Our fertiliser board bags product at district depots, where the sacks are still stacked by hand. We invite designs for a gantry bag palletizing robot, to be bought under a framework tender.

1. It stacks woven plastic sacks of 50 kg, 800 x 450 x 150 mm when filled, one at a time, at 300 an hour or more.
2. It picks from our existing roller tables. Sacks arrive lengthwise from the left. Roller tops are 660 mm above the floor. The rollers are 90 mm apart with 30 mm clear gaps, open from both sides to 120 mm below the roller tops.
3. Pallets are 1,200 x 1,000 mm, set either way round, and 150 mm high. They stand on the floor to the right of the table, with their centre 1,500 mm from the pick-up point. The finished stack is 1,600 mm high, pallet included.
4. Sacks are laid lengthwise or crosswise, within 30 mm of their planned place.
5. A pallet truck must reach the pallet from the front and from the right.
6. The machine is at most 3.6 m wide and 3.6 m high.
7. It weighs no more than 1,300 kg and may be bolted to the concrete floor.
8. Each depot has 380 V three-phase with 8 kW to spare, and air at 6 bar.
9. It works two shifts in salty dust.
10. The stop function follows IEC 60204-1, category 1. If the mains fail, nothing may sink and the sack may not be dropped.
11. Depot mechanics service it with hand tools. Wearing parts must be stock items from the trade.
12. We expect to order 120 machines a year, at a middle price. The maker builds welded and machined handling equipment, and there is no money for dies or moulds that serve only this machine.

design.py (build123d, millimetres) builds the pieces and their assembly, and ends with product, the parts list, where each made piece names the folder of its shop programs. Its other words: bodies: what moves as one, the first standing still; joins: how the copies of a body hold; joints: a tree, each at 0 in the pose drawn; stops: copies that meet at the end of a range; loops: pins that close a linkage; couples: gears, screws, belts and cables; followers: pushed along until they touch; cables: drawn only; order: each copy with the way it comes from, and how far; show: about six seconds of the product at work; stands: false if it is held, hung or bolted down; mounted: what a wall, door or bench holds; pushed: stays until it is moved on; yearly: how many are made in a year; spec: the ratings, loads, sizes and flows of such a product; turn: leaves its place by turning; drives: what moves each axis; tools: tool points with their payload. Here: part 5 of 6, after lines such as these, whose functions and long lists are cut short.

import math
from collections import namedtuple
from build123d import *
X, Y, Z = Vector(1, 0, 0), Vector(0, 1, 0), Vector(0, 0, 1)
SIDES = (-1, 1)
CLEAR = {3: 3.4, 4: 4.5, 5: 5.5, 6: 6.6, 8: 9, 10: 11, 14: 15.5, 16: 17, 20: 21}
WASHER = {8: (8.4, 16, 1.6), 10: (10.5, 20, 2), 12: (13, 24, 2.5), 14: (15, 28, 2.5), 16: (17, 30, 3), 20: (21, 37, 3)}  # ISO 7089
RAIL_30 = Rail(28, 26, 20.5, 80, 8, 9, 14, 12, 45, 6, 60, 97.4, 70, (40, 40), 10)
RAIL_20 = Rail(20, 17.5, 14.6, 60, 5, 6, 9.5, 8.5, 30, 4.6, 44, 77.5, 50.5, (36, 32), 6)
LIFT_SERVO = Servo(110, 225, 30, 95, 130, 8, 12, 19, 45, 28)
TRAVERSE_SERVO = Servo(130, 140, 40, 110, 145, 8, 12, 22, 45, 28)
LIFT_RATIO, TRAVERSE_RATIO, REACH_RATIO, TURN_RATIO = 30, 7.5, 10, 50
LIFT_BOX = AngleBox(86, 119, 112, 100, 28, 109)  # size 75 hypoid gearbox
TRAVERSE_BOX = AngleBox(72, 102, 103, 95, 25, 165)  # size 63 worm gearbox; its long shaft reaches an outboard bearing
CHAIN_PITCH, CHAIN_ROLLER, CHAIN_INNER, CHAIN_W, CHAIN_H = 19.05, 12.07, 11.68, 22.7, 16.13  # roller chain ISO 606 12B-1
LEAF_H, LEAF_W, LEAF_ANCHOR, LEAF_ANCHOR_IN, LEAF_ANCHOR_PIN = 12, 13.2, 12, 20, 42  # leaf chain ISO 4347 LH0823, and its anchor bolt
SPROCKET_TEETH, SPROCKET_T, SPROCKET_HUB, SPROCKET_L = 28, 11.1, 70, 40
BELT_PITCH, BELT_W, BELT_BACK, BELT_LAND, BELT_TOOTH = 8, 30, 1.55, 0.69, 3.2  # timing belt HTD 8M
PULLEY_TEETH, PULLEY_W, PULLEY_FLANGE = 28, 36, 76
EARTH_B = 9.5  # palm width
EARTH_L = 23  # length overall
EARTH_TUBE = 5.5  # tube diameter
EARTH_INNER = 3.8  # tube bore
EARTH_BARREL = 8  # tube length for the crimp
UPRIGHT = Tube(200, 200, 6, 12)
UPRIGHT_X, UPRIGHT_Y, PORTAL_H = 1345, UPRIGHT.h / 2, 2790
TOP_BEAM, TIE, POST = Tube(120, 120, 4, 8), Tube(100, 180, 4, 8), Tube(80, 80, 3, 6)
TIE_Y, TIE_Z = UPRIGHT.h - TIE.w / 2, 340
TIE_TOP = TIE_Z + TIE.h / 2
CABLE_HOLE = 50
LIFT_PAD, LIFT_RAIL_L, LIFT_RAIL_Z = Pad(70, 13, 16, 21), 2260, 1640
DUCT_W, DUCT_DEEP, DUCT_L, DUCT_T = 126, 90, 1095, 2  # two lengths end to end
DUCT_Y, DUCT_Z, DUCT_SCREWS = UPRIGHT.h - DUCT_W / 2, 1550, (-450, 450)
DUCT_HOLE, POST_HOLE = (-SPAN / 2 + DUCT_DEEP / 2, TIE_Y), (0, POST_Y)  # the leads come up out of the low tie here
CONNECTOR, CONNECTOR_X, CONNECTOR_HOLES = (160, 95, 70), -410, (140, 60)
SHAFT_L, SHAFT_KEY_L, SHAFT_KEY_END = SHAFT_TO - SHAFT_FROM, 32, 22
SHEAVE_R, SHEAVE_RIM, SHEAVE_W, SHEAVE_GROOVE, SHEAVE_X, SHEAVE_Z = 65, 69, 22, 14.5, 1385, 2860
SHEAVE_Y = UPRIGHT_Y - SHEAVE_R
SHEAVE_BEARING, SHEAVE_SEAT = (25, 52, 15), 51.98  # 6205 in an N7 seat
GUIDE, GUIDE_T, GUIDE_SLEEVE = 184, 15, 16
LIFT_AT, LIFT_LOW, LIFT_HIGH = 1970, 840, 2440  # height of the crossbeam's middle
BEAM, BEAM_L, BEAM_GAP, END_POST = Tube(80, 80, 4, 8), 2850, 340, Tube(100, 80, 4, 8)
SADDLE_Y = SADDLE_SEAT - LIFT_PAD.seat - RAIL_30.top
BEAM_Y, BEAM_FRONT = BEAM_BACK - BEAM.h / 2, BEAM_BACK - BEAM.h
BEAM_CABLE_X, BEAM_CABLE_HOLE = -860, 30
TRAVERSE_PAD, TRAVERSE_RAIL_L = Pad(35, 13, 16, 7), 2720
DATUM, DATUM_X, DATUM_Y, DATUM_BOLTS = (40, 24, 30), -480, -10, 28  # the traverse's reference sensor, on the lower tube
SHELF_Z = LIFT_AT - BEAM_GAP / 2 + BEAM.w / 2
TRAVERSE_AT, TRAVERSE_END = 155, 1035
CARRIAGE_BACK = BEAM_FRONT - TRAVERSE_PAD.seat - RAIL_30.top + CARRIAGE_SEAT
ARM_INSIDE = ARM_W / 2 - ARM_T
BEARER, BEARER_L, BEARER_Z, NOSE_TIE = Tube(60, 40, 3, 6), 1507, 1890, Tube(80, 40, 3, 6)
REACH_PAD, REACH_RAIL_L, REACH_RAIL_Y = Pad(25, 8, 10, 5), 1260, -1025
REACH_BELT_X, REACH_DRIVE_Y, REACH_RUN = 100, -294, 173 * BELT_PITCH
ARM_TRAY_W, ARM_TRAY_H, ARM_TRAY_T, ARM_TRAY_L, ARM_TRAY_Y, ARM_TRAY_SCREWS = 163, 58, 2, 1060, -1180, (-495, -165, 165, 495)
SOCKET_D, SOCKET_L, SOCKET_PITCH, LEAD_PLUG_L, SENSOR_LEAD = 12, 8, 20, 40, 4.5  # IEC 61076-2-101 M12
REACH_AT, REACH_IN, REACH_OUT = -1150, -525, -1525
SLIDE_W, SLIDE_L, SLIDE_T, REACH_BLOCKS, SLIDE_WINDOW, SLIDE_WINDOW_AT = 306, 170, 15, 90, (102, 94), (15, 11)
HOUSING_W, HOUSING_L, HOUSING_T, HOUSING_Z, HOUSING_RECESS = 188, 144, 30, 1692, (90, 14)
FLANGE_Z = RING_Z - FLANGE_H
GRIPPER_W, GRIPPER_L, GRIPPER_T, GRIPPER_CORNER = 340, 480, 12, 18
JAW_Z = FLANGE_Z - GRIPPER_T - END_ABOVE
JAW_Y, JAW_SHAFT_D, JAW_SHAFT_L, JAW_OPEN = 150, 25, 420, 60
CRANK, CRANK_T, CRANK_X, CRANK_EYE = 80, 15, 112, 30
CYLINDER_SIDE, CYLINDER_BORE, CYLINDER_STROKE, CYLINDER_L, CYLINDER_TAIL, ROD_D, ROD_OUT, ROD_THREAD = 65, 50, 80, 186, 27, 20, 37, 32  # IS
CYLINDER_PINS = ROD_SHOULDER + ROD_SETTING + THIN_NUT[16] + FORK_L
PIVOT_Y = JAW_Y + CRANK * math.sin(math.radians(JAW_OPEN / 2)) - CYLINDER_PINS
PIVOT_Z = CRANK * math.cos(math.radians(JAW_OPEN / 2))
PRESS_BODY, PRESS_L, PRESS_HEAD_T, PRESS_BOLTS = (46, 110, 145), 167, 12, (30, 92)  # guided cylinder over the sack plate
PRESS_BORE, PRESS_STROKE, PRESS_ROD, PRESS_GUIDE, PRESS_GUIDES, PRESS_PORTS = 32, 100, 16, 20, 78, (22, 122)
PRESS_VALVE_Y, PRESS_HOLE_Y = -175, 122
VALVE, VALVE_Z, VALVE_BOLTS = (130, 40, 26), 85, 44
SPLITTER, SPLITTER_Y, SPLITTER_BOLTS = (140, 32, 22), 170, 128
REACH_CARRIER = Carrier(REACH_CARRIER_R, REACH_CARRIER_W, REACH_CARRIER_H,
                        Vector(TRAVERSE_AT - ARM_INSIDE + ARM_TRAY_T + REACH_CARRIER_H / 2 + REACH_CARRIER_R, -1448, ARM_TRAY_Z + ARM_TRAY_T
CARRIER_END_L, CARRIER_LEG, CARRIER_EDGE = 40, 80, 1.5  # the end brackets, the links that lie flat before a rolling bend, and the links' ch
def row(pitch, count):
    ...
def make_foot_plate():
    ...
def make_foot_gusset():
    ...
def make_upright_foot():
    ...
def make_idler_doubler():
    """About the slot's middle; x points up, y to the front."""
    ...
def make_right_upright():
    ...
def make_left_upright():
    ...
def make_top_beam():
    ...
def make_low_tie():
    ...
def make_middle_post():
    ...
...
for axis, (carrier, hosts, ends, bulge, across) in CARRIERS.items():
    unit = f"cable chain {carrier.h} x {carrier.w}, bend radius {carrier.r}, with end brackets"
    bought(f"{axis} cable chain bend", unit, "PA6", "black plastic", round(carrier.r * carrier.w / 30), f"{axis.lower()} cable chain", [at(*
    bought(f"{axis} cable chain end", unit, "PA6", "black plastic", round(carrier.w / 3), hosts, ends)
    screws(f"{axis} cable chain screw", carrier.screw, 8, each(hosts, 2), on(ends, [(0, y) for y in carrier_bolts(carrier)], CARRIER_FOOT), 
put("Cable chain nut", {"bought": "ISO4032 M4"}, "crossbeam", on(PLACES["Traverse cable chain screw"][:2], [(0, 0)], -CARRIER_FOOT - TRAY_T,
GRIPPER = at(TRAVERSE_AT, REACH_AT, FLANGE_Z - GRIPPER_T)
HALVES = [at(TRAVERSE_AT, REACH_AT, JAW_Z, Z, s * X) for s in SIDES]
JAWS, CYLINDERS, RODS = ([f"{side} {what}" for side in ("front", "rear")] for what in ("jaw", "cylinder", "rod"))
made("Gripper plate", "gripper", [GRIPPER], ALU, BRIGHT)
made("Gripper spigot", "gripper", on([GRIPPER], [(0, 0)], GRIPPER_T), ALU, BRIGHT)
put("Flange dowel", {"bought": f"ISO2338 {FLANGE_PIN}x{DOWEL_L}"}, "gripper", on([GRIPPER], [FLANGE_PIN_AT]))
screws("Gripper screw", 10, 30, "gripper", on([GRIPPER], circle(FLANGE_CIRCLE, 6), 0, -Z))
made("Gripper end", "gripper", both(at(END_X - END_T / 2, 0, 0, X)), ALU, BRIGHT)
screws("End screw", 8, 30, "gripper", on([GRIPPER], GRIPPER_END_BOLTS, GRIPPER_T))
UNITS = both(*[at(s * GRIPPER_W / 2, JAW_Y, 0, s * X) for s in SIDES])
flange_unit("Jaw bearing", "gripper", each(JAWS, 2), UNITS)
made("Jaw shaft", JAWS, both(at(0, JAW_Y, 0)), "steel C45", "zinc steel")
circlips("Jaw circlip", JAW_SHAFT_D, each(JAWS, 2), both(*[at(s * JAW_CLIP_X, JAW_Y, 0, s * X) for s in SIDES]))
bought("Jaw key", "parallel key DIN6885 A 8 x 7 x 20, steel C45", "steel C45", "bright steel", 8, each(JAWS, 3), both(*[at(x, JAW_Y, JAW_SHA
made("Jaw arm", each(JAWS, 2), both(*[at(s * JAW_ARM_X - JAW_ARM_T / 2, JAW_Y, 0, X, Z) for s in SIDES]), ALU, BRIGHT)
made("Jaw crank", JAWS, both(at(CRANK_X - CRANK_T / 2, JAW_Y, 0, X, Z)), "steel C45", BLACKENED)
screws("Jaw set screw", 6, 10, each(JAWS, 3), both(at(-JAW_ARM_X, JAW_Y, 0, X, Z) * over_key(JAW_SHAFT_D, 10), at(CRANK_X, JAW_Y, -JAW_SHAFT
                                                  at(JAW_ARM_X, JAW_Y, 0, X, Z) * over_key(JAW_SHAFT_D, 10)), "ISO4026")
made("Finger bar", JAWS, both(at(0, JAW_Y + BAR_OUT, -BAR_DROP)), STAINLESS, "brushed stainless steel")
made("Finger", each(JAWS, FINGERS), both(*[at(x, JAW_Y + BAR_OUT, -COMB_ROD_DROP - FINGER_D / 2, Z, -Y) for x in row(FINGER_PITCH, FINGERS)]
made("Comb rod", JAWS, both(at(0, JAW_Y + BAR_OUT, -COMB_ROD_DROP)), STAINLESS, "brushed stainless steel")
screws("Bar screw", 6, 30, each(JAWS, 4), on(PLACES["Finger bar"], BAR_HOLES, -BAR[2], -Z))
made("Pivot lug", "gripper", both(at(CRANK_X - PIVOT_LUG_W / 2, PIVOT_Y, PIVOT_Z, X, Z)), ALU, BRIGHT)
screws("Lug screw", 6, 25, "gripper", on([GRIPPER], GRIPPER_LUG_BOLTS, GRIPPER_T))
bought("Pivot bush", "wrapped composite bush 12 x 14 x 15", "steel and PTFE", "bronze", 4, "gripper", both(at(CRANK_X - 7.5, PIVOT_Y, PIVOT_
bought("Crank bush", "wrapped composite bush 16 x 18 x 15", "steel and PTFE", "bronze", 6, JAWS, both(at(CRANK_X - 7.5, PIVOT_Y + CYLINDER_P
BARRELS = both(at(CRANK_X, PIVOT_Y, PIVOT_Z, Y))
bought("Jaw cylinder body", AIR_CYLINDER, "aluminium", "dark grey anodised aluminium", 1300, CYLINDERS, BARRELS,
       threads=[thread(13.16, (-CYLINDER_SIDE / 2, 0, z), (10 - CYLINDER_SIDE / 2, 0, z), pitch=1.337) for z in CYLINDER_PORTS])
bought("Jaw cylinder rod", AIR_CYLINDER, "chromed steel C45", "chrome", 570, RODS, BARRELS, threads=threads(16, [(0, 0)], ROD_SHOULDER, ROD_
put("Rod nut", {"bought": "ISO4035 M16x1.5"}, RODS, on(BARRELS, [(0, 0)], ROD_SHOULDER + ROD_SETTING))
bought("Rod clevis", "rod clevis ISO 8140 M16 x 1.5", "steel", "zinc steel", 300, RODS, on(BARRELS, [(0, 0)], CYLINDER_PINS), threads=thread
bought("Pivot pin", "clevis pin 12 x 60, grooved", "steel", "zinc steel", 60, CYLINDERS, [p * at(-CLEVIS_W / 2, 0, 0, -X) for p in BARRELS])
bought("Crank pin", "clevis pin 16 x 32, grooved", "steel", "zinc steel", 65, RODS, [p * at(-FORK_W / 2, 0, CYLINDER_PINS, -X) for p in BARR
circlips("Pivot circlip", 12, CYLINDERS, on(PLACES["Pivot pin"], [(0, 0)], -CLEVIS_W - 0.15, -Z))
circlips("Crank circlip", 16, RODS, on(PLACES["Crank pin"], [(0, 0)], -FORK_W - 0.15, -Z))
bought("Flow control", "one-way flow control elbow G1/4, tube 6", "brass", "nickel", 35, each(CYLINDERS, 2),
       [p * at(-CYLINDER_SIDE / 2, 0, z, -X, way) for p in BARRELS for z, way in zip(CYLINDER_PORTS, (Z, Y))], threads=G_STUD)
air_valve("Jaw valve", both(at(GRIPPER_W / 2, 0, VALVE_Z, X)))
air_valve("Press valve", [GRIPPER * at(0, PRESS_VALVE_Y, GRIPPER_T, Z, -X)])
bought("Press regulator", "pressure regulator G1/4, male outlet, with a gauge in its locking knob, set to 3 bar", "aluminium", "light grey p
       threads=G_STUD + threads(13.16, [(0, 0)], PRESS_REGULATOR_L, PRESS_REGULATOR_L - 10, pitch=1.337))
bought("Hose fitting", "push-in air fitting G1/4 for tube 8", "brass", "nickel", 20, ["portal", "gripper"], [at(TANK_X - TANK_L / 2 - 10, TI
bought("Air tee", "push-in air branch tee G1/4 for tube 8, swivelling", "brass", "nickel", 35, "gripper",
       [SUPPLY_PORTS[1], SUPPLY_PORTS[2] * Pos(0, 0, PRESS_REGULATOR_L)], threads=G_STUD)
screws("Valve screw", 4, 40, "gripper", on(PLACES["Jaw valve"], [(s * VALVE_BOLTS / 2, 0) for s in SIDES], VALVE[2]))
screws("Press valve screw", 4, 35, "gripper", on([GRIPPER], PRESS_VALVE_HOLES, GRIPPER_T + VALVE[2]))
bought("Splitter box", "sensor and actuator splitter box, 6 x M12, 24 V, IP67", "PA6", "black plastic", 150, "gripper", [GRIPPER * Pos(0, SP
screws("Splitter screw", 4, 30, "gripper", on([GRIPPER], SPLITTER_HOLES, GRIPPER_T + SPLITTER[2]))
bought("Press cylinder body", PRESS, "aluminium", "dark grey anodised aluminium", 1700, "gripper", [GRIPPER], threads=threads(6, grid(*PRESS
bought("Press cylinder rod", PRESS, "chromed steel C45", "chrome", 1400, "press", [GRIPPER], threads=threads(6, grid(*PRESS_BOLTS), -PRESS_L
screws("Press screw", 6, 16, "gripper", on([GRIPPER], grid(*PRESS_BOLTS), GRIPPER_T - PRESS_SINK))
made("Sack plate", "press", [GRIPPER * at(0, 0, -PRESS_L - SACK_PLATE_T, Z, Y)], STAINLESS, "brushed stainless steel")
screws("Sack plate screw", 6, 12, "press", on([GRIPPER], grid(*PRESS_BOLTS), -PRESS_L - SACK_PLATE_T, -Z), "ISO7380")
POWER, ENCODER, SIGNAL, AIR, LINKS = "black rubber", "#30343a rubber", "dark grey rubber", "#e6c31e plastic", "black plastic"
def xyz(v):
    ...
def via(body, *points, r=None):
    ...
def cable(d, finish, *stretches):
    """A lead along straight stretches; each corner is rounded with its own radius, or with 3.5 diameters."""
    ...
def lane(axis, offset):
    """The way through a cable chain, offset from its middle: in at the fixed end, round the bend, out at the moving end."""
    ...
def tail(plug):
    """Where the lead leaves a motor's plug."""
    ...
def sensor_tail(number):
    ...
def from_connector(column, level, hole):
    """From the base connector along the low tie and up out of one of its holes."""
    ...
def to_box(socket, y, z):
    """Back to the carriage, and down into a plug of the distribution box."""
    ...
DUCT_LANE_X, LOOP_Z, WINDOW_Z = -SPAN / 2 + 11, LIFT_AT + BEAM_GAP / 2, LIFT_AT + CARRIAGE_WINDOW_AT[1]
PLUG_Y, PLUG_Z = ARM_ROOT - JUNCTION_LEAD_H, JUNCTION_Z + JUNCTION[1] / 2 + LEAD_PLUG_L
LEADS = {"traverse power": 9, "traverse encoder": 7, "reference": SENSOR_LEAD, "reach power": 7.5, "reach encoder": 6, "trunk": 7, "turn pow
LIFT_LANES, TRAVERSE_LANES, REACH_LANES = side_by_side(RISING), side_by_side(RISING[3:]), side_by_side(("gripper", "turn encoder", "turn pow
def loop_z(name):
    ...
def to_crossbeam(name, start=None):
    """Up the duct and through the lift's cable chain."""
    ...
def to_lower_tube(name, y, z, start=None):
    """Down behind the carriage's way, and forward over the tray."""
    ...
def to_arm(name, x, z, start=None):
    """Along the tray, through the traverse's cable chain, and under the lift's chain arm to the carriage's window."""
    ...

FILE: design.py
def to_slide(name, x, y):
    """Along the arm's tray, through the reach's cable chain, and over to the slide's window."""
    (left, right), z = [REACH_CARRIER.centre.X + s * REACH_CARRIER.r for s in SIDES], REACH_CARRIER.centre.Z + REACH_LANES[name]
    return (via("arm", (left, ARM_TRAY_Y + ARM_TRAY_L / 2 - 40, z)) + lane("Reach", REACH_LANES[name])
            + via("slide", (right, REACH_AT + y, z), (TRAVERSE_AT + x, REACH_AT + y, z)))


def wrist(body, *points, r=None):
    """Points about the turning axis."""
    return via(body, *[(TRAVERSE_AT + x, REACH_AT + y, z) for x, y, z in points], r=r)


# ---- Lift motor: up the middle post
for plug, d, finish, column, drop in (("Large plug-1", 10, POWER, 1, 42), ("Large plug-2", 7, ENCODER, 2, 28)):
    (start, x, y), end = from_connector(column, 2, POST_HOLE), tail(plug)
    cable(d, finish, start, via("portal", (x, y, PORTAL_H - 150), (x, y + 21, PORTAL_H - 60), (x, y + 21, PORTAL_H + 50), (end.X, y + 21, end.Z - drop), end - Z * drop, end))

# ---- The frame's earth and the pressure switch, into the base connector
TIE_FACE, SWITCH = TIE_Y - TIE.w / 2, (PLACES["Filter regulator"][0] * Pos(0, -20, 34)).position
WIRE = (PLACES["Earth lug"][0] * Pos(EARTH_L - EARTH_B / 2 - EARTH_BARREL / 2, 0, EARTH_TUBE / 2)).position
cable(EARTH_INNER, "#7fb526 plastic", via("portal", WIRE, WIRE + X * 25, (WIRE.X + 55, TIE_FACE - 25, TIE_Z), (CONNECTOR_X - CONNECTOR[0] / 2 + 22, TIE_FACE - 25, TIE_Z)))
cable(SENSOR_LEAD, SIGNAL, via("portal", SWITCH, SWITCH + Y * 25, (SWITCH.X, SWITCH.Y + 25, TIE_TOP + 20), (SWITCH.X, TIE_FACE - 25, TIE_TOP + 20), (SWITCH.X, TIE_FACE - 25, TIE_Z),
                               (CONNECTOR_X + CONNECTOR[0] / 2 - 22, TIE_FACE - 25, TIE_Z)))

# ---- Lift limit sensors
LOW, HIGH, DUCT_TOP = sensor_tail(1), sensor_tail(2), DUCT_Z + DUCT_L + 15
start, x, y = from_connector(0, 2, DUCT_HOLE)
cable(SENSOR_LEAD, SIGNAL, start, via("portal", (x, y, TIE_TOP + 20), (x, LOW.Y, TIE_TOP + 20), (LOW.X, LOW.Y, TIE_TOP + 20), LOW))
start, x, y = from_connector(3, 2, DUCT_HOLE)
cable(SENSOR_LEAD, SIGNAL, start, via("portal", (x, y, TIE_TOP + 50), (DUCT_LANE_X, UPRIGHT.h - 12, TIE_TOP + 160), (DUCT_LANE_X, UPRIGHT.h - 12, DUCT_TOP),
                              (DUCT_LANE_X, -8, DUCT_TOP), (DUCT_LANE_X, -8, PORTAL_H - 50), (DUCT_LANE_X, HIGH.Y, HIGH.Z + 30), HIGH + Z * 30, HIGH))

# ---- Traverse motor: through the crossbeam's upper tube; and its reference sensor
for plug, name, finish, beyond in (("Large plug-3", "traverse power", POWER, 45), ("Large plug-4", "traverse encoder", ENCODER, 55)):
    end, z = tail(plug), loop_z(name)
    cable(LEADS[name], finish, to_crossbeam(name), via("crossbeam", (BEAM_CABLE_X, DUCT_Y + LIFT_LANES[name], z), (BEAM_CABLE_X, BEAM_Y, z), (BEAM_L / 2 + beyond, BEAM_Y, z),
                                                       (BEAM_L / 2 + beyond, end.Y + 40, end.Z), end + Y * 40, end))
cable(SENSOR_LEAD, SIGNAL, to_lower_tube("reference", BEAM_Y + DATUM_Y, SHELF_Z + 4), via("crossbeam", (DATUM_X - DATUM[0] / 2, BEAM_Y + DATUM_Y, SHELF_Z + 4)))

# ---- Reach motor, and the signals' trunk to the distribution box
for plug, name, finish in (("Small plug-1", "reach power", POWER), ("Small plug-2", "reach encoder", ENCODER)):
    cable(LEADS[name], finish, to_arm(name, tail(plug).X, tail(plug).Z), via("arm", tail(plug)))
cable(LEADS["trunk"], SIGNAL, to_arm("trunk", TRAVERSE_AT - 47, WINDOW_Z + 6), via("arm", (TRAVERSE_AT - 47, PLUG_Y - 6, WINDOW_Z + 6), (TRAVERSE_AT - 47, PLUG_Y - 6, WINDOW_Z - 50)),
      to_box("trunk", 0, PLUG_Z + 50)[1:])

# ---- Limit sensors of traverse and reach
for number, socket, x, z in ((3, "traverse left", TRAVERSE_AT - 25, WINDOW_Z + 10), (4, "traverse right", TRAVERSE_AT - 15, WINDOW_Z + 2)):
    end = sensor_tail(number)
    inward, y = math.copysign(25, x - end.X), CARRIAGE_BACK + 18
    cable(SENSOR_LEAD, SIGNAL, via("arm", end, end + X * inward, (end.X + 2 * inward, y, end.Z + 20), (x, y, end.Z + 20), (x, y, z),
                                   (x, PLUG_Y - 6, z), (x, PLUG_Y - 6, WINDOW_Z - 50)), to_box(socket, 0, PLUG_Z + 50)[1:])
OUT, IN, CORNER = sensor_tail(5), sensor_tail(6), (TRAVERSE_AT - ARM_INSIDE + 4, BEARER_Z + BEARER.h / 2 + 4)
cable(SENSOR_LEAD, SIGNAL, via("arm", OUT, OUT - Y * 18, (CORNER[0], OUT.Y - 18, CORNER[1]), (CORNER[0], IN.Y, CORNER[1])), to_box("reach out", REACH_DRIVE_Y, PLUG_Z + 30))
cable(SENSOR_LEAD, SIGNAL, via("arm", IN, IN + Y * 25), to_box("reach in", REACH_DRIVE_Y + 10, IN.Z))

# ---- Turn motor
OVER_MOTOR = REACH_DRIVE_Y - 60
for plug, name, finish, across, x in (("Small plug-3", "turn power", POWER, -99, 54), ("Small plug-4", "turn encoder", ENCODER, -107, 43)):
    end = tail(plug)
    cable(LEADS[name], finish, to_arm(name, TRAVERSE_AT + across, WINDOW_Z + 8), via("arm", (TRAVERSE_AT + across, OVER_MOTOR, WINDOW_Z + 8)), to_slide(name, x, end.Y - REACH_AT),
          via("slide", (TRAVERSE_AT + x, end.Y, end.Z), end))

# ---- Air and signals to the gripper, in loops that let it turn
PORT_X, SUPPLY_Z, WORK_Z = GRIPPER_W / 2 + VALVE[2] / 2, JAW_Z + VALVE_Z + VALVE[1] / 2, JAW_Z + VALVE_Z - VALVE[1] / 2 - 12
OUTLET = PLACES["Hose fitting"][0].position
AIR_START = via("portal", OUTLET - X * 4, OUTLET - X * 60, OUTLET + Vector(-160, 0, -60), (DUCT_LANE_X, DUCT_Y + LIFT_LANES["air"], OUTLET.Z - 60))
cable(LEADS["air"], AIR, to_arm("air", TRAVERSE_AT - 85, WINDOW_Z + 8, AIR_START), via("arm", (TRAVERSE_AT - 85, OVER_MOTOR, WINDOW_Z + 8)), to_slide("air", 58, 22),
      wrist("slide", (58, 22, HOUSING_Z + 110), (58, 130, HOUSING_Z + 70)), wrist("slide", (58, 310, HOUSING_Z + 33), r=80),
      wrist("gripper", (230, 300, HOUSING_Z + 8), (280, 140, HOUSING_Z - 12), r=70), wrist("gripper", (PORT_X, 70, SUPPLY_Z + TEE_H), (PORT_X, TEE_L / 2 - 12, SUPPLY_Z + TEE_H)))
SPLITTER_Z, UNDER_MOTOR, PAST_MOTOR = FLANGE_Z + SPLITTER[2] / 2, to_box("gripper", REACH_DRIVE_Y - 51, PLUG_Z + 45), REACH_CARRIER.centre.Z + REACH_LANES["gripper"]
cable(LEADS["gripper"], SIGNAL, UNDER_MOTOR[::-1], via("arm", *[(UNDER_MOTOR[0][1].X, UNDER_MOTOR[0][1].Y - on_by, PAST_MOTOR) for on_by in (0, 50)]),
      to_slide("gripper", 46, 2), wrist("slide", (46, 2, HOUSING_Z + 100), (46, 110, HOUSING_Z + 60)), wrist("slide", (-70, 320, HOUSING_Z + 50), r=70),
      wrist("gripper", (-270, 290, HOUSING_Z + 10), (-150, SPLITTER_Y, SPLITTER_Z + 3), r=40), wrist("gripper", (-SPLITTER[0] / 2, SPLITTER_Y, SPLITTER_Z + 3)))
TEE_Y, PRESS_PORT_Z = PRESS_VALVE_Y - VALVE[1] / 2 - PRESS_REGULATOR_L - TEE_H, FLANGE_Z + VALVE[2] / 2
cable(8, AIR, wrist("gripper", (PORT_X, 12 - TEE_L / 2, SUPPLY_Z + TEE_H), (PORT_X, -50, SUPPLY_Z + TEE_H), (PORT_X, -130, PRESS_PORT_Z), (PORT_X, TEE_Y, PRESS_PORT_Z), (TEE_L / 2 - 12, TEE_Y, PRESS_PORT_Z)))
cable(8, AIR, wrist("gripper", (12 - TEE_L / 2, TEE_Y, PRESS_PORT_Z), (-PORT_X, TEE_Y, PRESS_PORT_Z), (-PORT_X, -100, PRESS_PORT_Z), (-PORT_X, 0, FLANGE_Z + 30), (-PORT_X, 0, SUPPLY_Z + 4)))
SOCKETS, SOCKET_Z = row(SOCKET_PITCH, 6), FLANGE_Z + SPLITTER[2] + SOCKET_L


def from_splitter(k, rise):
    return wrist("gripper", (SOCKETS[k], SPLITTER_Y, SOCKET_Z), (SOCKETS[k], SPLITTER_Y, SOCKET_Z + rise))


for s, half, cylinder, (valve_socket, reed_socket), hole in zip(SIDES, HALVES, CYLINDERS, ((0, 1), (5, 4)), GRIPPER_CABLE_HOLES):
    def near(body, *points):
        return via(body, *[(half * Pos(x, y, z - JAW_Z)).position for x, y, z in points])
    nozzle_x, rear, front, axis_z = CRANK_X - CYLINDER_SIDE / 2 - 12, *(PIVOT_Y + port for port in CYLINDER_PORTS), JAW_Z + PIVOT_Z
    cable(6, AIR, near("gripper", (PORT_X, -VALVE_PORTS, WORK_Z), (PORT_X, -VALVE_PORTS, JAW_Z + 16)), near(cylinder, (nozzle_x, front, JAW_Z + 16), (nozzle_x, front, axis_z - 26)))
    cable(6, AIR, near("gripper", (PORT_X, VALVE_PORTS, WORK_Z), (PORT_X, VALVE_PORTS, JAW_Z + 4), (CRANK_X, VALVE_PORTS, JAW_Z + 4), (nozzle_x, -55, JAW_Z + 4)),
          near(cylinder, (nozzle_x, rear + 70, axis_z), (nozzle_x, rear + 26, axis_z)))
    cable(SENSOR_LEAD, SIGNAL, from_splitter(valve_socket, 20), wrist("gripper", (s * PORT_X, SPLITTER_Y - 40, SOCKET_Z + 20), (s * PORT_X, SPLITTER_Y - 60, JAW_Z + VALVE_Z),
                                                                      (s * PORT_X, VALVE[0] / 2 - 2, JAW_Z + VALVE_Z)))
    cable(3.5, SIGNAL, from_splitter(reed_socket, 28), wrist("gripper", (hole[0], SPLITTER_Y + 20, SOCKET_Z + 28), (*hole, FLANGE_Z + 25), (*hole, axis_z + 40)),
          near(cylinder, (abs(hole[0]), front - 80, axis_z + CYLINDER_SIDE / 2 - 1.5)))

# ---- The sack plate's cylinder
PRESS_TOP = FLANGE_Z - GRIPPER_T
for s, port in zip(SIDES, PRESS_PORTS):
    x = s * VALVE_PORTS
    cable(6, AIR, wrist("gripper", (x, PRESS_VALVE_Y + VALVE[1] / 2 + 12, PRESS_PORT_Z), (x, 1 - PRESS_HOLE_Y, PRESS_PORT_Z), (x, 1 - PRESS_HOLE_Y, PRESS_TOP - port),
                        (x, -PRESS_BODY[1] / 2 - PRESS_NOZZLE, PRESS_TOP - port)))
cable(3.5, SIGNAL, from_splitter(2, 20), wrist("gripper", *[(SOCKETS[2], PRESS_HOLE_Y + 8, z) for z in (SOCKET_Z + 20, PRESS_TOP - 30)], (SOCKETS[2], PRESS_BODY[1] / 2, PRESS_TOP - 30)))
cable(SENSOR_LEAD, SIGNAL, from_splitter(3, 38), wrist("gripper", (140, SPLITTER_Y + 30, SOCKET_Z + 38), (140, PRESS_VALVE_Y, SOCKET_Z), (100, PRESS_VALVE_Y, PRESS_PORT_Z), (VALVE[0] / 2 - 2, PRESS_VALVE_Y, PRESS_PORT_Z)))

# ---- The cable chains' straight runs: two rows of side links each
for axis, (carrier, hosts, ends, bulge, across) in CARRIERS.items():
    for s in SIDES:
        fixed, first, second, moving = lane(axis, s * (carrier.w - carrier.h) / 2)
        for (host, mouth, _), (bend, corner, _) in ((fixed, first), (moving, second)):
            cable(carrier.h, LINKS, via(host, mouth + bulge * (CARRIER_END_L / 2)), via(bend, corner - bulge * carrier.r))

for k, (s, weight) in enumerate(zip(SIDES, WEIGHTS)):
    ends = [LEAF_ENDS[n].position + Z * (LEAF_ANCHOR_PIN + 8) for n in (k + 2, k)]
    cable(LEAF_H, "dark grey steel", via("crossbeam", ends[0]), via("portal", *[(s * SHEAVE_X, SHEAVE_Y + t * SHEAVE_R, SHEAVE_Z + SHEAVE_R) for t in SIDES], r=SHEAVE_R - 1.5), via(weight, ends[1]))


# ======================================================================== Joins, axes and drives
def names(*pieces):
    """Every copy of these pieces; "Finger-3" stands for itself."""
    return [copy for piece in pieces for copy in ([f"{piece}-{k + 1}" for k in range(len(PLACES[piece]))] if piece in PLACES else [piece])]


def some(piece, *numbers):
    return [f"{piece}-{k}" for k in numbers]


def joined(how, hosts, guests):
    """The guests, in their order, shared out evenly among the hosts."""
    return [[guest, hosts[k * len(hosts) // len(guests)], how] for k, guest in enumerate(guests)]


UPRIGHTS, BOTH_SADDLES, ARM_SIDES = names("Left upright", "Right upright"), names("Left saddle", "Right saddle"), names("Left arm side", "Right arm side")
WELDS = [
    (names("Foot plate"), names("Upright foot")), (names("Foot plate"), names("Foot gusset")), (names("Upright foot"), names("Foot gusset")),
    (names("Upright foot"), UPRIGHTS), (names("Low tie"), UPRIGHTS + names("Middle post")), (names("Top beam"), UPRIGHTS + names("Middle post", "Seat tube", "Gearbox seat", "Bearing pad")),
    (names("Seat tube"), names("Gearbox seat")), (UPRIGHTS, names("Lift rail pad")), (UPRIGHTS, names("Sheave cheek")), (UPRIGHTS, names("Stop lug")),
    (UPRIGHTS, names("Stop gusset")), (names("Stop lug"), names("Stop gusset")), (names("Upright foot"), names("Idler doubler")), (["Cable duct-2"], names("Duct bridge")),
    (["Beam tube-1"], names("End post", "Drive shelf") + BOTH_SADDLES), (["Beam tube-2"], names("End post", "Lift chain arm") + BOTH_SADDLES),
    (names("Beam tube"), names("Traverse rail pad")), (names("End post"), BOTH_SADDLES), (BOTH_SADDLES, names("Weight lug")),
    (["Beam tube-1"], some("Beam doubler", 1, 3, 4, 5)), (["Beam tube-2"], some("Beam doubler", 2)),
    (["Traverse tray-1"], some("Beam doubler", 1, 3, 4)), (["Traverse tray-2"], some("Beam doubler", 4, 5)),
    (some("Beam doubler", 1, 2), names("Yoke stub")), (names("Yoke spine"), names("Yoke stub")), (["End post-2"], names("Thrust pad", "Drive shelf")), (["Beam tube-1"], names("Shelf gusset")),
    (names("Drive shelf"), names("Shelf gusset")), (["End post-1"], names("Traverse idler plate")), (names("Traverse idler plate", "Reach idler plate"), names("Tension lug")),
    (names("Carriage plate"), ARM_SIDES + names("Rail bearer", "Traverse chain arm", "Carriage stop")), (ARM_SIDES, names("Rail bearer")), (names("Rail bearer"), names("Reach rail pad")),
    (names("Nose tie"), names("Rail bearer", "Reach idler plate")), (ARM_SIDES[:1], names("Reach stop")), (["Rail bearer-1"], names("Reach stop")),
    (names("Arm nose"), names("Nose roof")),
    (names("Finger bar"), names("Finger")), (names("Comb rod"), names("Finger"))]
PRESSED = [(names("Gripper plate"), names("Gripper spigot", "Flange dowel")), (names("Bearing housing"), names("Stop pin")), (names("Drive fork"), names("Fork bearing outer ring")),
           (names("Pivot lug"), names("Pivot bush")), (names("Jaw crank"), names("Crank bush")), (names("Sheave"), names("Sheave outer ring")),
           (["Beam tube-1"], ["Tube plug-1"]), (["Beam tube-2"], ["Tube plug-2", "Cable plug-1"])]
CLIPPED = [(names("Pivot pin"), names("Pivot circlip")), (names("Crank pin"), names("Crank circlip")), (names("Jaw shaft"), names("Jaw circlip")),
           (["Beam tube-2"], names("Cable bush")), (names("Low tie"), names("Tie bush"))]
JOINS = [join for how, pairs in (("weld", WELDS), ("press", PRESSED), ("snap", CLIPPED)) for hosts, guests in pairs for join in joined(how, hosts, guests)]


def joint(name, kind, on, moves, place, axis, span=None, **more):
    return {"name": name, "type": kind, "on": on, "moves": moves, "at": xyz(place), "axis": xyz(axis), **({"range": span} if span else {}), **more}


def spindle(body, on, place, axis):
    return joint(body, "hinge", on, body, place.position, axis)


LIFT_SPAN, TRAVERSE_SPAN = [LIFT_LOW - LIFT_AT, LIFT_HIGH - LIFT_AT], [s * TRAVERSE_END - TRAVERSE_AT for s in SIDES]
REACH_SPAN = [REACH_OUT - REACH_AT, REACH_IN - REACH_AT]
JOINTS = [
    joint("lift", "slide", "portal", "crossbeam", (0, SADDLE_Y, LIFT_AT), Z, LIFT_SPAN),
    joint("traverse", "slide", "crossbeam", "arm", CARRIAGE.position, X, TRAVERSE_SPAN),
    joint("reach", "slide", "arm", "slide", SLIDE.position, Y, REACH_SPAN),
    joint("turn", "hinge", "slide", "gripper", FLANGE.position, Z, [-180, 180]),
    joint("drag ring", "hinge", "slide", "drag ring", FLANGE.position, Z, [round(s * DRAG_SWING, 1) for s in SIDES]),
    joint("press", "slide", "gripper", "press", GRIPPER.position, Z, [-PRESS_STROKE, 0]),
    spindle("lift shaft", "portal", LIFT_GEARBOX, X), spindle("lift rotor", "portal", LIFT_MOTOR, Z),
    spindle("traverse shaft", "crossbeam", TRAVERSE_GEARBOX, Y), spindle("traverse rotor", "crossbeam", TRAVERSE_MOTOR, Z), spindle("traverse idler", "crossbeam", IDLER_WHEELS[2], Y),
    spindle("reach shaft", "arm", REACH_GEARBOX, X), spindle("reach rotor", "arm", REACH_MOTOR, X), spindle("reach idler", "arm", IDLER_WHEELS[3], X),
    spindle("turn rotor", "slide", TURN_MOTOR, Z)]
PER_MM_CHAIN, PER_MM_BELT = 360 / (SPROCKET_TEETH * CHAIN_PITCH), 360 / (PULLEY_TEETH * BELT_PITCH)


def reducer(axis, drive, ratio, parts):
    return {"follows": f"{axis.lower()} rotor", "drive": drive, "ratio": ratio, "between": [f"{axis} gearbox {part}-1" for part in parts], "unit": True}


COUPLES = [
    *({"follows": "lift shaft", "drive": "lift", "ratio": -PER_MM_CHAIN, "between": [link, f"Drive sprocket-{k}"], "belt": f"Lift chain-{k}"} for link, k in zip(names("Attachment link"), (1, 1, 2, 2))),
    *({"follows": f"{axis.lower()} shaft", "drive": axis.lower(), "ratio": s * PER_MM_BELT, "between": [clamp, f"{axis} pulley-1"], "belt": f"{axis} belt-1"}
      for axis, s in zip(("Traverse", "Reach"), SIDES) for clamp in names(f"{axis} belt clamp")),
    {"follows": "traverse idler", "drive": "traverse shaft", "between": ["Idler pulley-1", "Traverse pulley-1"], "belt": "Traverse belt-1"},
    {"follows": "reach idler", "drive": "reach shaft", "between": ["Idler pulley-2", "Reach pulley-1"], "belt": "Reach belt-1"},
    reducer("Lift", "lift shaft", LIFT_RATIO, ("pinion", "wheel")), reducer("Traverse", "traverse shaft", TRAVERSE_RATIO, ("worm", "wheel")),
    reducer("Reach", "reach shaft", REACH_RATIO, ("sun", "carrier")), reducer("Turn", "turn", TURN_RATIO, ("sun", "carrier"))]
for k, side in enumerate(LEFT_RIGHT, 1):
    JOINTS += [spindle(f"{side} idler", "portal", IDLER_WHEELS[k - 1], X), spindle(f"{side} sheave", "portal", PLACES["Sheave"][k - 1], X),
               joint(f"{side} counterweight", "slide", "portal", f"{side} counterweight", PLACES["Counterweight"][k - 1].position, Z, [-z for z in LIFT_SPAN[::-1]])]
    COUPLES += [{"follows": f"{side} idler", "drive": "lift shaft", "between": [f"Idler sprocket-{k}", f"Drive sprocket-{k}"], "belt": f"Lift chain-{k}"},
                {"follows": f"{side} counterweight", "drive": "lift", "ratio": -1, "cable": True}]
for (axis, (carrier, hosts, *_)), way, span in zip(CARRIERS.items(), (Z, X, Y), (LIFT_SPAN, TRAVERSE_SPAN, REACH_SPAN)):
    name = f"{axis.lower()} cable chain"
    rests = {"slack": True} if axis == "Lift" else {"lifts_off": True}
    JOINTS.append(joint(name, "slide", hosts[0], name, carrier.centre, way, [end / 2 for end in span], **rests))
    COUPLES.append({"follows": name, "drive": axis.lower(), "ratio": 0.5, "cable": True})
LOOPS = []
for s, half, barrel, jaw, cylinder, rod in zip(SIDES, HALVES, BARRELS, JAWS, CYLINDERS, RODS):
    JOINTS += [joint(jaw, "hinge", "gripper", jaw, (half * Pos(0, JAW_Y, 0)).position, s * X, [0, JAW_OPEN]),
               joint(cylinder, "hinge", "gripper", cylinder, barrel.position, s * X), joint(rod, "slide", cylinder, rod, barrel.position, s * Y, [-CYLINDER_STROKE, 0])]
    LOOPS.append({"between": [rod, jaw], "at": xyz((barrel * Pos(0, 0, CYLINDER_PINS)).position), "axis": xyz(s * X)})


def drive(axis, rated, peak, speed, **more):
    return {"joint": axis.lower(), "by": [f"{axis} motor stator-1", f"{axis} motor rotor-1"], "rated": rated, "peak": peak, "speed": speed, **more}


DRIVES = [
    drive("Lift", 2070, 5000, 800, brake=True),  # 6.4 N m x 30 x 0.92 on 85 mm; the drive holds the peak to 15.4 N m
    drive("Traverse", 1300, 3800, 995),  # 7.2 N m x 7.5 x 0.87 on 35.7 mm
    drive("Reach", 850, 2500, 1000),  # 3.2 N m x 10 x 0.95 on 35.7 mm
    drive("Turn", 55, 160, 180),  # 1.27 N m x 50 x 0.9
    {"joint": "press", "by": ["Press cylinder body-1", "Press cylinder rod-1"], "rated": 205, "peak": 241, "speed": 300},  # 3 bar on the 32 mm piston
    *({"joint": jaw, "by": [f"Jaw cylinder body-{k}", f"Jaw cylinder rod-{k}"], "rated": 68, "peak": 80, "speed": 200} for k, jaw in enumerate(JAWS, 1))]  # 6 bar on the 80 mm crank


# ======================================================================== Order of assembly: each weldment is painted after its last weld
def place_of(copy):
    piece, number = copy.rsplit("-", 1)
    return PLACES[piece][int(number) - 1]


def bring(way, travel, *pieces):
    return [{"put": names(*pieces), "from": xyz(way), "travel": travel}]


def lead(path, *pieces):
    return [{"put": names(*pieces), "path": [xyz(move) for move in path]}]


def axial(travel, *pieces):
    """Each copy comes along its own z (against it, for a negative travel)."""
    ways = {}
    for copy in names(*pieces):
        ways.setdefault(tuple(xyz(Plane(place_of(copy)).z_dir * math.copysign(1, travel))), []).append(copy)
    return [step for way, group in ways.items() for step in bring(way, abs(travel), *group)]


def screw_in(*pieces):
    return [step for piece in pieces for step in axial(FASTENERS[piece.split("-")[0]][2] + 15, piece)]


def bench(name, first, *steps):
    """A group that is built aside, beginning with first."""
    return [{"group": name, "steps": [{"put": names(*first)}] + [step for part in steps for step in part]}]


def laid(*pieces):
    return [{"put": [copy], "in_place": "threaded"} for copy in names(*pieces)]


def share(piece, k, parts=2):
    """The k-th of equal shares of a piece's copies."""
    count = len(PLACES[piece]) // parts
    return names(piece)[(k - 1) * count:k * count]


def gearbox(axis):
    return [f"{axis} gearbox {part}" for part in ("housing", *{"Lift": ("pinion", "wheel"), "Traverse": ("worm", "wheel")}.get(axis, ("sun", "carrier")))]


def motor_on(axis, way, sockets, travel=60):
    return bring(way, travel, f"{axis} motor stator", f"{axis} motor rotor") + screw_in(f"{axis} motor screw") + axial(20, *sockets)


def rails_on(axis, way, travel):
    """The rails lie against their ledges: they are screwed down, and the blocks run on from the end."""
    blocks = sorted(names(f"{axis} guide block"), key=lambda copy: place_of(copy).position.dot(way))
    return screw_in(f"{axis} rail screw") + bring(way, travel, *blocks[:2]) + bring(way, travel, *blocks[2:])


def reach_guides_on():
    """Between the welded stops, each rail comes with its blocks on; they are pushed aside for the screws under them."""
    steps = []
    for k, rail in enumerate(names("Reach rail"), 1):
        blocks = share("Reach guide block", k)
        steps += bench(f"reach guide {k}", [rail], bring(-Y, 750, blocks[1]), bring(-Y, 750, blocks[0])) + bring(Z, 250, f"@reach guide {k}")
    covered = [screw for screw in names("Reach rail screw") if abs(place_of(screw).position.Y - REACH_AT) < REACH_BLOCKS / 2 + RAIL_20.block_l]
    aside = {block: xyz(Y * 300) for block in names("Reach guide block")}
    return steps + bring(Z, 31, *(screw for screw in names("Reach rail screw") if screw not in covered)) + [{**bring(Z, 31, *covered)[0], "aside": aside}]


def idler_on(k, wheel, path):
    wheel = [f"Idler {wheel}-{2 - k % 2}", f"Idler {wheel} inner ring-{2 - k % 2}"]
    return (bench(f"idler {k}", [f"Idler axle-{k}"], bring(Plane(IDLER_AXLES[k - 1]).z_dir, 60, *wheel), axial(10, f"Idler circlip-{k}"))
            + lead(path, f"@idler {k}") + axial(45, f"Idler washer-{k}") + axial(45, f"Idler nut-{k}"))


def unit_on(name, k):
    """A flange unit, over its shaft."""
    return (bring(Plane(PLACES[f"{name} housing"][k - 1]).z_dir, 50, *(f"{name} {part}-{k}" for part in BEARING_PARTS))
            + axial(20, *some(f"{name} washer", 2 * k - 1, 2 * k)) + screw_in(*some(f"{name} screw", 2 * k - 1, 2 * k)))


def clamps_on(axis, way_out):
    """Clamps and screws are lifted clear, and then take the same way out."""
    return [step for clamp in names(f"{axis} belt clamp") for step in lead([Z * 6, *way_out], clamp)] + lead([Z * 32, *way_out], f"{axis} clamp screw")


def leaf_anchor_on(*numbers):
    return axial(15, *some("Leaf anchor nut", *numbers)) + axial(45, *some("Leaf anchor", *numbers))


def chain_end_on(axis, k):
    return axial(100, f"{axis} cable chain end-{k}") + screw_in(*share(f"{axis} cable chain screw", k))


BEARING_PARTS = ("housing", "outer ring", "inner ring")
PORTAL_ORDER = [
    {"put": names("Foot plate")}, *bring(Z, 50, "Upright foot"), *bring(Z, 300, "Foot gusset"), *bring(X, 30, "Idler doubler-1"), *bring(-X, 30, "Idler doubler-2"), *bring(Z, 50, *UPRIGHTS),
    *bring(Y, 150, "Low tie"), *bring(-Y, 150, "Top beam"), *bring(Y, 150, "Middle post"), *bring(-Y, 50, "Seat tube"), *bring(Z, 50, "Gearbox seat", "Bearing pad"),
    *bring(-Y, 50, "Lift rail pad"), *bring(-Y, 50, "Stop lug"), *bring(-Y, 200, "Stop gusset"), *bring(Z, 250, "Sheave cheek"), *axial(-12, "Tie bush"),
    *bench("duct", ["Cable duct-2"], bring(X, 50, "Duct bridge")), *bring(X, 50, "@duct"), *bring(X, 50, "Cable duct-1"), *screw_in("Duct screw"), *chain_end_on("Lift", 1),
    *bring(-Y, 50, "Base connector"), *screw_in("Connector screw"), *axial(20, "Earth lug"), *screw_in("Earth screw"),
    *bench("receiver", ["Air receiver"], axial(20, "Relief valve", "Drain cock", "Dump valve", "Hose fitting-1"), axial(20, "Non-return valve"), axial(20, "Filter regulator")), *bring(Z, 50, "@receiver"), *screw_in("Receiver screw"),
    *lead([-Y * 30, X * 120], "Lift rail-1"), *lead([-Y * 30, -X * 120], "Lift rail-2"), *rails_on("Lift", Z, 1150),
    *bring(Z, 50, *gearbox("Lift")), *screw_in("Lift gearbox screw"), *motor_on("Lift", Z, some("Large plug", 1, 2))]
for k, (s, side) in enumerate(zip(SIDES, LEFT_RIGHT), 1):
    out, pillows = s * X, list(zip(*(share(f"Pillow block {part}", k) for part in BEARING_PARTS)))
    gearbox_screw, *shaft_screws = share("Shaft set screw", k)
    PORTAL_ORDER += [
        *idler_on(k, "sprocket", [out * 66, -Y * 250]), *axial(15, f"Idler jack nut-{k}"), *screw_in(f"Idler jack screw-{k}"),
        *bench(f"{side} weight", [f"Counterweight-{k}"], leaf_anchor_on(k), bring(-Z, 30, f"Weight guide-{2 * k - 1}"), bring(Z, 70, f"Weight guide-{2 * k}"), axial(25, *share("Guide sleeve", k)),
               axial(10, *share("Guide washer", k)), screw_in(*share("Guide screw", k))),
        *bring(Z, 2300, f"@{side} weight"),
        *bench(f"{side} shaft", [f"Cross shaft-{k}"], bring(-out, 130, *pillows[0]), bring(out, 130, *pillows[1]), bring(Z, 20, *share("Shaft key", k)),
               bring(-out, 60, f"Coupling-{k}"), bring(out, 60, f"Drive sprocket-{k}"), screw_in(*shaft_screws)),
        *lead([out * 45, Z * 200], f"@{side} shaft"), *screw_in(gearbox_screw), *axial(30, *share("Pillow block washer", k)), *screw_in(*share("Pillow block screw", k)),
        *bench(f"{side} sheave", [f"Sheave-{k}"], bring(-out, 30, f"Sheave inner ring-{k}", f"Sheave outer ring-{k}"), axial(10, f"Sheave bore circlip-{k}"),
               axial(-40, f"Sheave axle-{k}"), axial(10, f"Sheave circlip-{k}")),
        *lead([-out * 53, Z * 200], f"@{side} sheave"), *axial(45, f"Sheave washer-{k}"), *axial(45, f"Sheave nut-{k}"),
        {**laid(f"Lift chain-{k}")[0], "put": [f"Lift chain-{k}", *share("Attachment link", k)]},
        *bench(f"{side} anchor", [f"Chain anchor-{k}"], axial(15, *share("Anchor jack nut", k)), screw_in(*share("Anchor jack screw", k))), *bring(-Y, 100, f"@{side} anchor"), *screw_in(*share("Link screw", k))]
BEAM_ORDER = [
    *bench("crossbeam", ["Beam tube-1"], bring(Z, 50, "End post"), bring(Z, 50, "Beam tube-2"), bring(Y, 50, *BOTH_SADDLES), bring(Y, 50, "Weight lug"),
           bring(-Y, 50, *some("Traverse rail pad", 1, 3)), bring(-Y, 50, *some("Traverse rail pad", 2, 4)), bring(X, 50, "Drive shelf", "Thrust pad"), bring(-Z, 100, "Shelf gusset"),
           bring(Y, 50, "Beam doubler"), bring(Y, 50, "Yoke stub"), bring(Y, 50, "Yoke spine"), bring(Z, 50, "Traverse tray-1"), bring(Z, 50, "Traverse tray-2"), bring(Y, 50, "Lift chain arm"), bring(-X, 50, "Traverse idler plate"),
           bring(-Y, 50, "Tension lug-1"), chain_end_on("Lift", 2), chain_end_on("Traverse", 1), axial(15, "Cable chain nut"), leaf_anchor_on(3, 4),
           axial(30, "Reference sensor"), screw_in("Reference sensor screw")),
    *bring(-Y, 350, "@crossbeam"), *screw_in("Saddle screw"), *axial(15, "Anchor washer"), *screw_in("Anchor screw"),
    *axial(60, "Traverse rail"), *rails_on("Traverse", -X, 1850), *axial(20, "Tube plug", "Cable plug"), *axial(-12, "Cable bush"),
    *bring(Z, 50, *gearbox("Traverse")), *screw_in("Traverse gearbox screw"), *motor_on("Traverse", Z, some("Large plug", 3, 4)),
    *bring(-Y, 100, "Traverse pulley"), *screw_in("Pulley set screw-1"), *bring(-Y, 60, "Outboard plate"), *screw_in("Outboard plate screw"), *unit_on("Outboard bearing", 1),
    *screw_in("Outboard grub screw"), *idler_on(3, "pulley", [-Y * 80]), *axial(10, "Tension nut-1"), *screw_in("Tension screw-1")]
SLIDE_ORDER = [
    *bench("flange", ["Tool flange"], bring(Z, 40, "Drag ring"), screw_in("Drag peg")),
    *bench("slide", ["Bearing housing"], axial(-30, "Stop pin"), bring(Z, 70, *gearbox("Turn")), screw_in("Turn gearbox screw"), bring(-Z, 40, "Turn bearing outer ring", "Turn bearing inner ring"),
           screw_in("Turn bearing screw"), bring(-Z, 50, "@flange"), screw_in("Flange screw"), bring(Z, 250, "Slide hanger"), screw_in("Housing screw"), bring(Z, 50, "Slide plate"), screw_in("Hanger screw"),
           bring(-Z, 30, "Slide bumper"), screw_in("Bumper screw"), motor_on("Turn", Z, some("Small plug", 3, 4), 170))]
ARM_ORDER = [
    *bench("reach gearbox", gearbox("Reach"), bring(X, 70, "Reach pulley"), screw_in("Pulley set screw-2")),
    *bench("reach drive", ["Drive fork"], bring(-X, 80, "Fork bearing outer ring", "Fork bearing inner ring"), bring(-X, 80, "@reach gearbox"), axial(85, "Reach gearbox screw"),
           motor_on("Reach", -X, some("Small plug", 1, 2))),
    *bench("arm", ["Carriage plate"], bring(Y, 50, "Traverse chain arm", "Carriage stop"), bring(-Y, 50, *ARM_SIDES), bring(-Y, 1600, "Rail bearer"), bring(Z, 200, "Nose tie", "Reach rail pad"),
           bring(Z, 200, "Reach idler plate"), bring(X, 30, "Tension lug-2"), bring(Z, 250, "Reach stop"), reach_guides_on(),
           axial(-70, *some("Limit sensor", 3, 4, 5, 6)), axial(25, "Small buffer"), bring(Y, 30, "Belt block"), screw_in("Belt block screw"),
           axial(30, "Distribution box"), screw_in("Distribution box screw"), axial(15, "Lead plug"),
           lead([-Y * 8, Z * 300], "@reach drive"), screw_in("Fork screw"), idler_on(4, "pulley", [Y * 60, Z * 150]), axial(10, "Tension nut-2"), screw_in("Tension screw-2"),
           chain_end_on("Traverse", 2)),
    *bring(-Y, 300, "@arm"), *screw_in("Carriage screw"), *laid("Traverse belt"), *clamps_on("Traverse", [Y * 60, X * 40, Y * 400]),
    *SLIDE_ORDER, *bring(Z, 550, "@slide"), *screw_in("Slide screw"), *laid("Reach belt"), *clamps_on("Reach", [-X * 70, Z * 150]),
    *bring(Z, 250, "Reach tray"), *screw_in("Tray screw"), *chain_end_on("Reach", 1),
    *bench("chain bracket", ["Reach chain bracket"], chain_end_on("Reach", 2)), *bring(Z, 150, "@chain bracket"), *screw_in("Bracket screw"),
    *laid(*(f"{axis} cable chain bend" for axis in CARRIERS)), *axial(25, "Large buffer"), *axial(-70, *some("Limit sensor", 1, 2))]
# The gripper is built and tried on the bench, and goes onto the flange as one unit
GRIPPER_ORDER, CYLINDERS_ON = [], []

for k, (s, jaw, cylinder) in enumerate(zip(SIDES, JAWS, CYLINDERS), 1):
    keys, (near, far) = share("Jaw key", k), share("Jaw arm", k)
    GRIPPER_ORDER += [
        *bench(cylinder, [f"Jaw cylinder body-{k}", f"Jaw cylinder rod-{k}"], axial(40, f"Rod nut-{k}"), axial(40, f"Rod clevis-{k}"), axial(15, *share("Flow control", k))),
        *bench(f"{jaw} comb", [f"Finger bar-{k}"], bring(-Z, 100, *share("Finger", k)), bring(Z, 30, f"Comb rod-{k}")),
        *bench(jaw, [f"Jaw shaft-{k}"], bring(Z, 20, *keys), bring(-s * X, 170, near), bring(s * X, 170, far), bring(s * X, 120, f"Jaw crank-{k}"), axial(30, f"Crank bush-{k}"),
               screw_in(*share("Jaw set screw", k)), bring(s * Y, 300, f"@{jaw} comb"), screw_in(*share("Bar screw", k)))]
    CYLINDERS_ON += [*bring(-Z, 100, f"@{cylinder}"), *axial(70, f"Pivot pin-{k}"), *axial(8, f"Pivot circlip-{k}")]
GRIPPER_ORDER += [
    *bench("jaws", [f"@{jaw}" for jaw in JAWS], bring(-X, 80, "Gripper end-1"), bring(X, 80, "Gripper end-2"), *(unit_on("Jaw bearing", k) for k in range(1, len(UNITS) + 1)),
           axial(8, "Jaw circlip"), axial(20, "Jaw valve"), screw_in("Valve screw"), axial(20, "Hose fitting-2", "Air tee-1")),
    *bench("gripper", ["Gripper plate"], axial(25, "Gripper spigot", "Flange dowel"), bring(-Z, 30, "Pivot lug"), screw_in("Lug screw"), axial(30, "Pivot bush"),
           bench("press valve", ["Press valve"], axial(20, "Press regulator"), axial(20, "Air tee-2")),  # the regulator could not be turned in over the plate
           bring(Z, 30, "Splitter box"), bring(Z, 30, "@press valve"), screw_in("Splitter screw", "Press valve screw"),
           bring(-Z, 30, "Press cylinder body", "Press cylinder rod"), screw_in("Press screw"), CYLINDERS_ON,
           bring(-Z, 200, "@jaws"), screw_in("End screw"), axial(45, "Crank pin"), axial(8, "Crank circlip"), lead([-Z * 20, X * 600], "Sack plate"), screw_in("Sack plate screw")),
    *bring(-Z, 50, "@gripper"), *axial(210, "Gripper screw")]
COVER_ORDER = [
    *bench("cover", ["Arm cover"], axial(20, "Cover handle"), screw_in("Handle screw")), *bring(Z, 80, "@cover"),
    *bench("nose", ["Arm nose"], bring(Z, 20, "Nose roof")), *bring(-Y, 80, "@nose"), *screw_in("Cover screw")]
ORDER = PORTAL_ORDER + BEAM_ORDER + ARM_ORDER + GRIPPER_ORDER + COVER_ORDER


def copies(piece, name):
    return [place * piece for place in PLACES[name]]


def fasteners(name):
    make, d, length = FASTENERS[name]
    return copies(make(d, length), name)


if __name__ == "__main__":
    assembly = Compound(children=[
        *copies(make_foot_plate(), "Foot plate"),  # Foot plate
        *copies(make_upright_foot(), "Upright foot"),  # Upright foot
        *copies(make_idler_doubler(), "Idler doubler"),  # Idler doubler
        *copies(make_foot_gusset(), "Foot gusset"),  # Foot gusset
        *copies(make_left_upright(), "Left upright"),  # Left upright
        *copies(make_right_upright(), "Right upright"),  # Right upright
        *copies(make_low_tie(), "Low tie"),  # Low tie
        *copies(make_top_beam(), "Top beam"),  # Top beam
        *copies(make_middle_post(), "Middle post"),  # Middle post
        *copies(make_seat_tube(), "Seat tube"),  # Seat tube
        *copies(make_gearbox_seat(), "Gearbox seat"),  # Gearbox seat
        *copies(make_bearing_pad(), "Bearing pad"),  # Bearing pad
        *copies(make_lift_rail_pad(), "Lift rail pad"),  # Lift rail pad
        *copies(make_sheave_cheek(), "Sheave cheek"),  # Sheave cheek
        *copies(make_cable_duct(), "Cable duct"),  # Cable duct
        *fasteners("Duct screw"),  # Duct screw
        *copies(make_duct_bridge(), "Duct bridge"),  # Duct bridge
        *copies(make_base_connector(), "Base connector"),  # Base connector
        *fasteners("Connector screw"),  # Connector screw
        *copies(make_earth_lug(), "Earth lug"),  # Earth lug
        *fasteners("Earth screw"),  # Earth screw
        *copies(make_snap_bush(CABLE_HOLE, TIE.wall), "Tie bush"),  # Tie bush
        *copies(make_air_receiver(), "Air receiver"),  # Air receiver
        *fasteners("Receiver screw"),  # Receiver screw
        *copies(make_relief_valve(), "Relief valve"),  # Relief valve
        *copies(make_drain_cock(), "Drain cock"),  # Drain cock
        *copies(make_dump_valve(), "Dump valve"),  # Dump valve
        *copies(make_non_return_valve(), "Non-return valve"),  # Non-return valve
        *copies(make_filter_regulator(), "Filter regulator"),  # Filter regulator
        *copies(make_rail(RAIL_30, LIFT_RAIL_L), "Lift rail"),  # Lift rail
        *fasteners("Lift rail screw"),  # Lift rail screw
        *copies(make_rail_block(RAIL_30), "Lift guide block"),  # Lift guide block
        *copies(make_box_housing(LIFT_BOX, LIFT_SERVO, ears=True), "Lift gearbox housing"),  # Lift gearbox housing
        *copies(make_box_input(LIFT_SERVO), "Lift gearbox pinion"),  # Lift gearbox pinion
        *copies(make_box_wheel(LIFT_BOX, SIDES), "Lift gearbox wheel"),  # Lift gearbox wheel
        *fasteners("Lift gearbox screw"),  # Lift gearbox screw
        *copies(make_servo_stator(LIFT_SERVO), "Lift motor stator"),  # Lift motor stator
        *copies(make_servo_rotor(LIFT_SERVO), "Lift motor rotor"),  # Lift motor rotor
        *fasteners("Lift motor screw"),  # Lift motor screw
        *copies(make_coupling(), "Coupling"),  # Coupling
        *copies(make_cross_shaft(), "Cross shaft"),  # Cross shaft
        *copies(make_key(SHAFT_KEY_L), "Shaft key"),  # Shaft key
        *copies(make_ucp_housing(), "Pillow block housing"),  # Pillow block housing
        *copies(make_ucp_outer_ring(), "Pillow block outer ring"),  # Pillow block outer ring
        *copies(make_ucp_inner_ring(), "Pillow block inner ring"),  # Pillow block inner ring
        *copies(make_ring(*WASHER[14]), "Pillow block washer"),  # Pillow block washer
        *fasteners("Pillow block screw"),  # Pillow block screw
        *copies(make_sprocket(), "Drive sprocket"),  # Drive sprocket
        *fasteners("Shaft set screw"),  # Shaft set screw
        *copies(make_lift_chain(), "Lift chain"),  # Lift chain
        *copies(make_attachment_link(), "Attachment link"),  # Attachment link
        *copies(make_sheave_axle(), "Sheave axle"),  # Sheave axle
        *copies(make_inner_ring(SHEAVE_BEARING), "Sheave inner ring"),  # Sheave inner ring
        *copies(make_outer_ring(SHEAVE_BEARING), "Sheave outer ring"),  # Sheave outer ring
        *copies(make_sheave(), "Sheave"),  # Sheave
        *copies(make_bore_clip_ring(), "Sheave bore circlip"),  # Sheave bore circlip
        *copies(make_shaft_circlip(25), "Sheave circlip"),  # Sheave circlip
        *copies(make_ring(*WASHER[20]), "Sheave washer"),  # Sheave washer
        *copies(make_lock_nut(20), "Sheave nut"),  # Sheave nut
        *copies(make_counterweight(), "Counterweight"),  # Counterweight
        *copies(make_weight_guide(), "Weight guide"),  # Weight guide
        *copies(make_ring(CLEAR[10], GUIDE_SLEEVE, GUIDE_T), "Guide sleeve"),  # Guide sleeve
        *copies(make_ring(*WASHER[10]), "Guide washer"),  # Guide washer
        *fasteners("Guide screw"),  # Guide screw
        *copies(make_weight_lug(), "Weight lug"),  # Weight lug
        *copies(make_leaf_anchor(), "Leaf anchor"),  # Leaf anchor
        *copies(make_nut(12), "Leaf anchor nut"),  # Leaf anchor nut
        *copies(make_left_saddle(), "Left saddle"),  # Left saddle
        *copies(make_right_saddle(), "Right saddle"),  # Right saddle
        *fasteners("Saddle screw"),  # Saddle screw
        *copies(make_chain_anchor(), "Chain anchor"),  # Chain anchor
        *fasteners("Link screw"),  # Link screw
        *copies(make_ring(*WASHER[8]), "Anchor washer"),  # Anchor washer
        *fasteners("Anchor screw"),  # Anchor screw
        *fasteners("Anchor jack screw"),  # Anchor jack screw
        *copies(make_nut(8), "Anchor jack nut"),  # Anchor jack nut
        *copies(make_beam_tube(), "Beam tube"),  # Beam tube
        *copies(make_end_post(), "End post"),  # End post
        *copies(make_beam_doubler(), "Beam doubler"),  # Beam doubler
        *copies(make_yoke_stub(), "Yoke stub"),  # Yoke stub
        *copies(make_yoke_spine(), "Yoke spine"),  # Yoke spine
        *copies(make_thrust_pad(), "Thrust pad"),  # Thrust pad
        *copies(make_traverse_rail_pad(), "Traverse rail pad"),  # Traverse rail pad
        *copies(make_rail(RAIL_30, TRAVERSE_RAIL_L), "Traverse rail"),  # Traverse rail
        *fasteners("Traverse rail screw"),  # Traverse rail screw
        *copies(make_rail_block(RAIL_30), "Traverse guide block"),  # Traverse guide block
        *copies(make_reference_sensor(), "Reference sensor"),  # Reference sensor
        *fasteners("Reference sensor screw"),  # Reference sensor screw
        *copies(make_tube_plug(0), "Tube plug"),  # Tube plug
        *copies(make_snap_bush(BEAM_CABLE_HOLE, BEAM.wall), "Cable bush"),  # Cable bush
        *copies(make_tube_plug(24), "Cable plug"),  # Cable plug
        *copies(make_drive_shelf(), "Drive shelf"),  # Drive shelf
        *copies(make_shelf_gusset(), "Shelf gusset"),  # Shelf gusset
        *copies(make_traverse_tray(), "Traverse tray"),  # Traverse tray
        *copies(make_lift_chain_arm(), "Lift chain arm"),  # Lift chain arm
        *copies(make_box_housing(TRAVERSE_BOX, TRAVERSE_SERVO, ears=False), "Traverse gearbox housing"),  # Traverse gearbox housing
        *copies(make_box_input(TRAVERSE_SERVO), "Traverse gearbox worm"),  # Traverse gearbox worm
        *copies(make_box_wheel(TRAVERSE_BOX, (1,)), "Traverse gearbox wheel"),  # Traverse gearbox wheel
        *fasteners("Traverse gearbox screw"),  # Traverse gearbox screw
        *copies(make_outboard_plate(), "Outboard plate"),  # Outboard plate
        *fasteners("Outboard plate screw"),  # Outboard plate screw
        *copies(make_ucfl_housing(), "Outboard bearing housing"),  # Outboard bearing housing
        *copies(make_ucfl_outer_ring(), "Outboard bearing outer ring"),  # Outboard bearing outer ring
        *copies(make_ucfl_inner_ring(tapped=True), "Outboard bearing inner ring"),  # Outboard bearing inner ring
        *copies(make_ring(*WASHER[12]), "Outboard bearing washer"),  # Outboard bearing washer
        *fasteners("Outboard bearing screw"),  # Outboard bearing screw
        *fasteners("Outboard grub screw"),  # Outboard grub screw
        *copies(make_servo_stator(TRAVERSE_SERVO), "Traverse motor stator"),  # Traverse motor stator
        *copies(make_servo_rotor(TRAVERSE_SERVO), "Traverse motor rotor"),  # Traverse motor rotor
        *fasteners("Traverse motor screw"),  # Traverse motor screw
        *copies(make_carriage_plate(), "Carriage plate"),  # Carriage plate
        *fasteners("Carriage screw"),  # Carriage screw
        *copies(make_traverse_chain_arm(), "Traverse chain arm"),  # Traverse chain arm
        *copies(make_belt_block(), "Belt block"),  # Belt block
        *fasteners("Belt block screw"),  # Belt block screw
        *copies(make_left_arm_side(), "Left arm side"),  # Left arm side
        *copies(make_right_arm_side(), "Right arm side"),  # Right arm side
        *copies(make_rail_bearer(), "Rail bearer"),  # Rail bearer
        *copies(make_nose_tie(), "Nose tie"),  # Nose tie
        *copies(make_reach_rail_pad(), "Reach rail pad"),  # Reach rail pad
        *copies(make_rail(RAIL_20, REACH_RAIL_L), "Reach rail"),  # Reach rail
        *fasteners("Reach rail screw"),  # Reach rail screw
        *copies(make_rail_block(RAIL_20), "Reach guide block"),  # Reach guide block
        *copies(make_reach_tray(), "Reach tray"),  # Reach tray
        *fasteners("Tray screw"),  # Tray screw
        *copies(make_arm_cover(), "Arm cover"),  # Arm cover
        *copies(make_arm_nose(), "Arm nose"),  # Arm nose
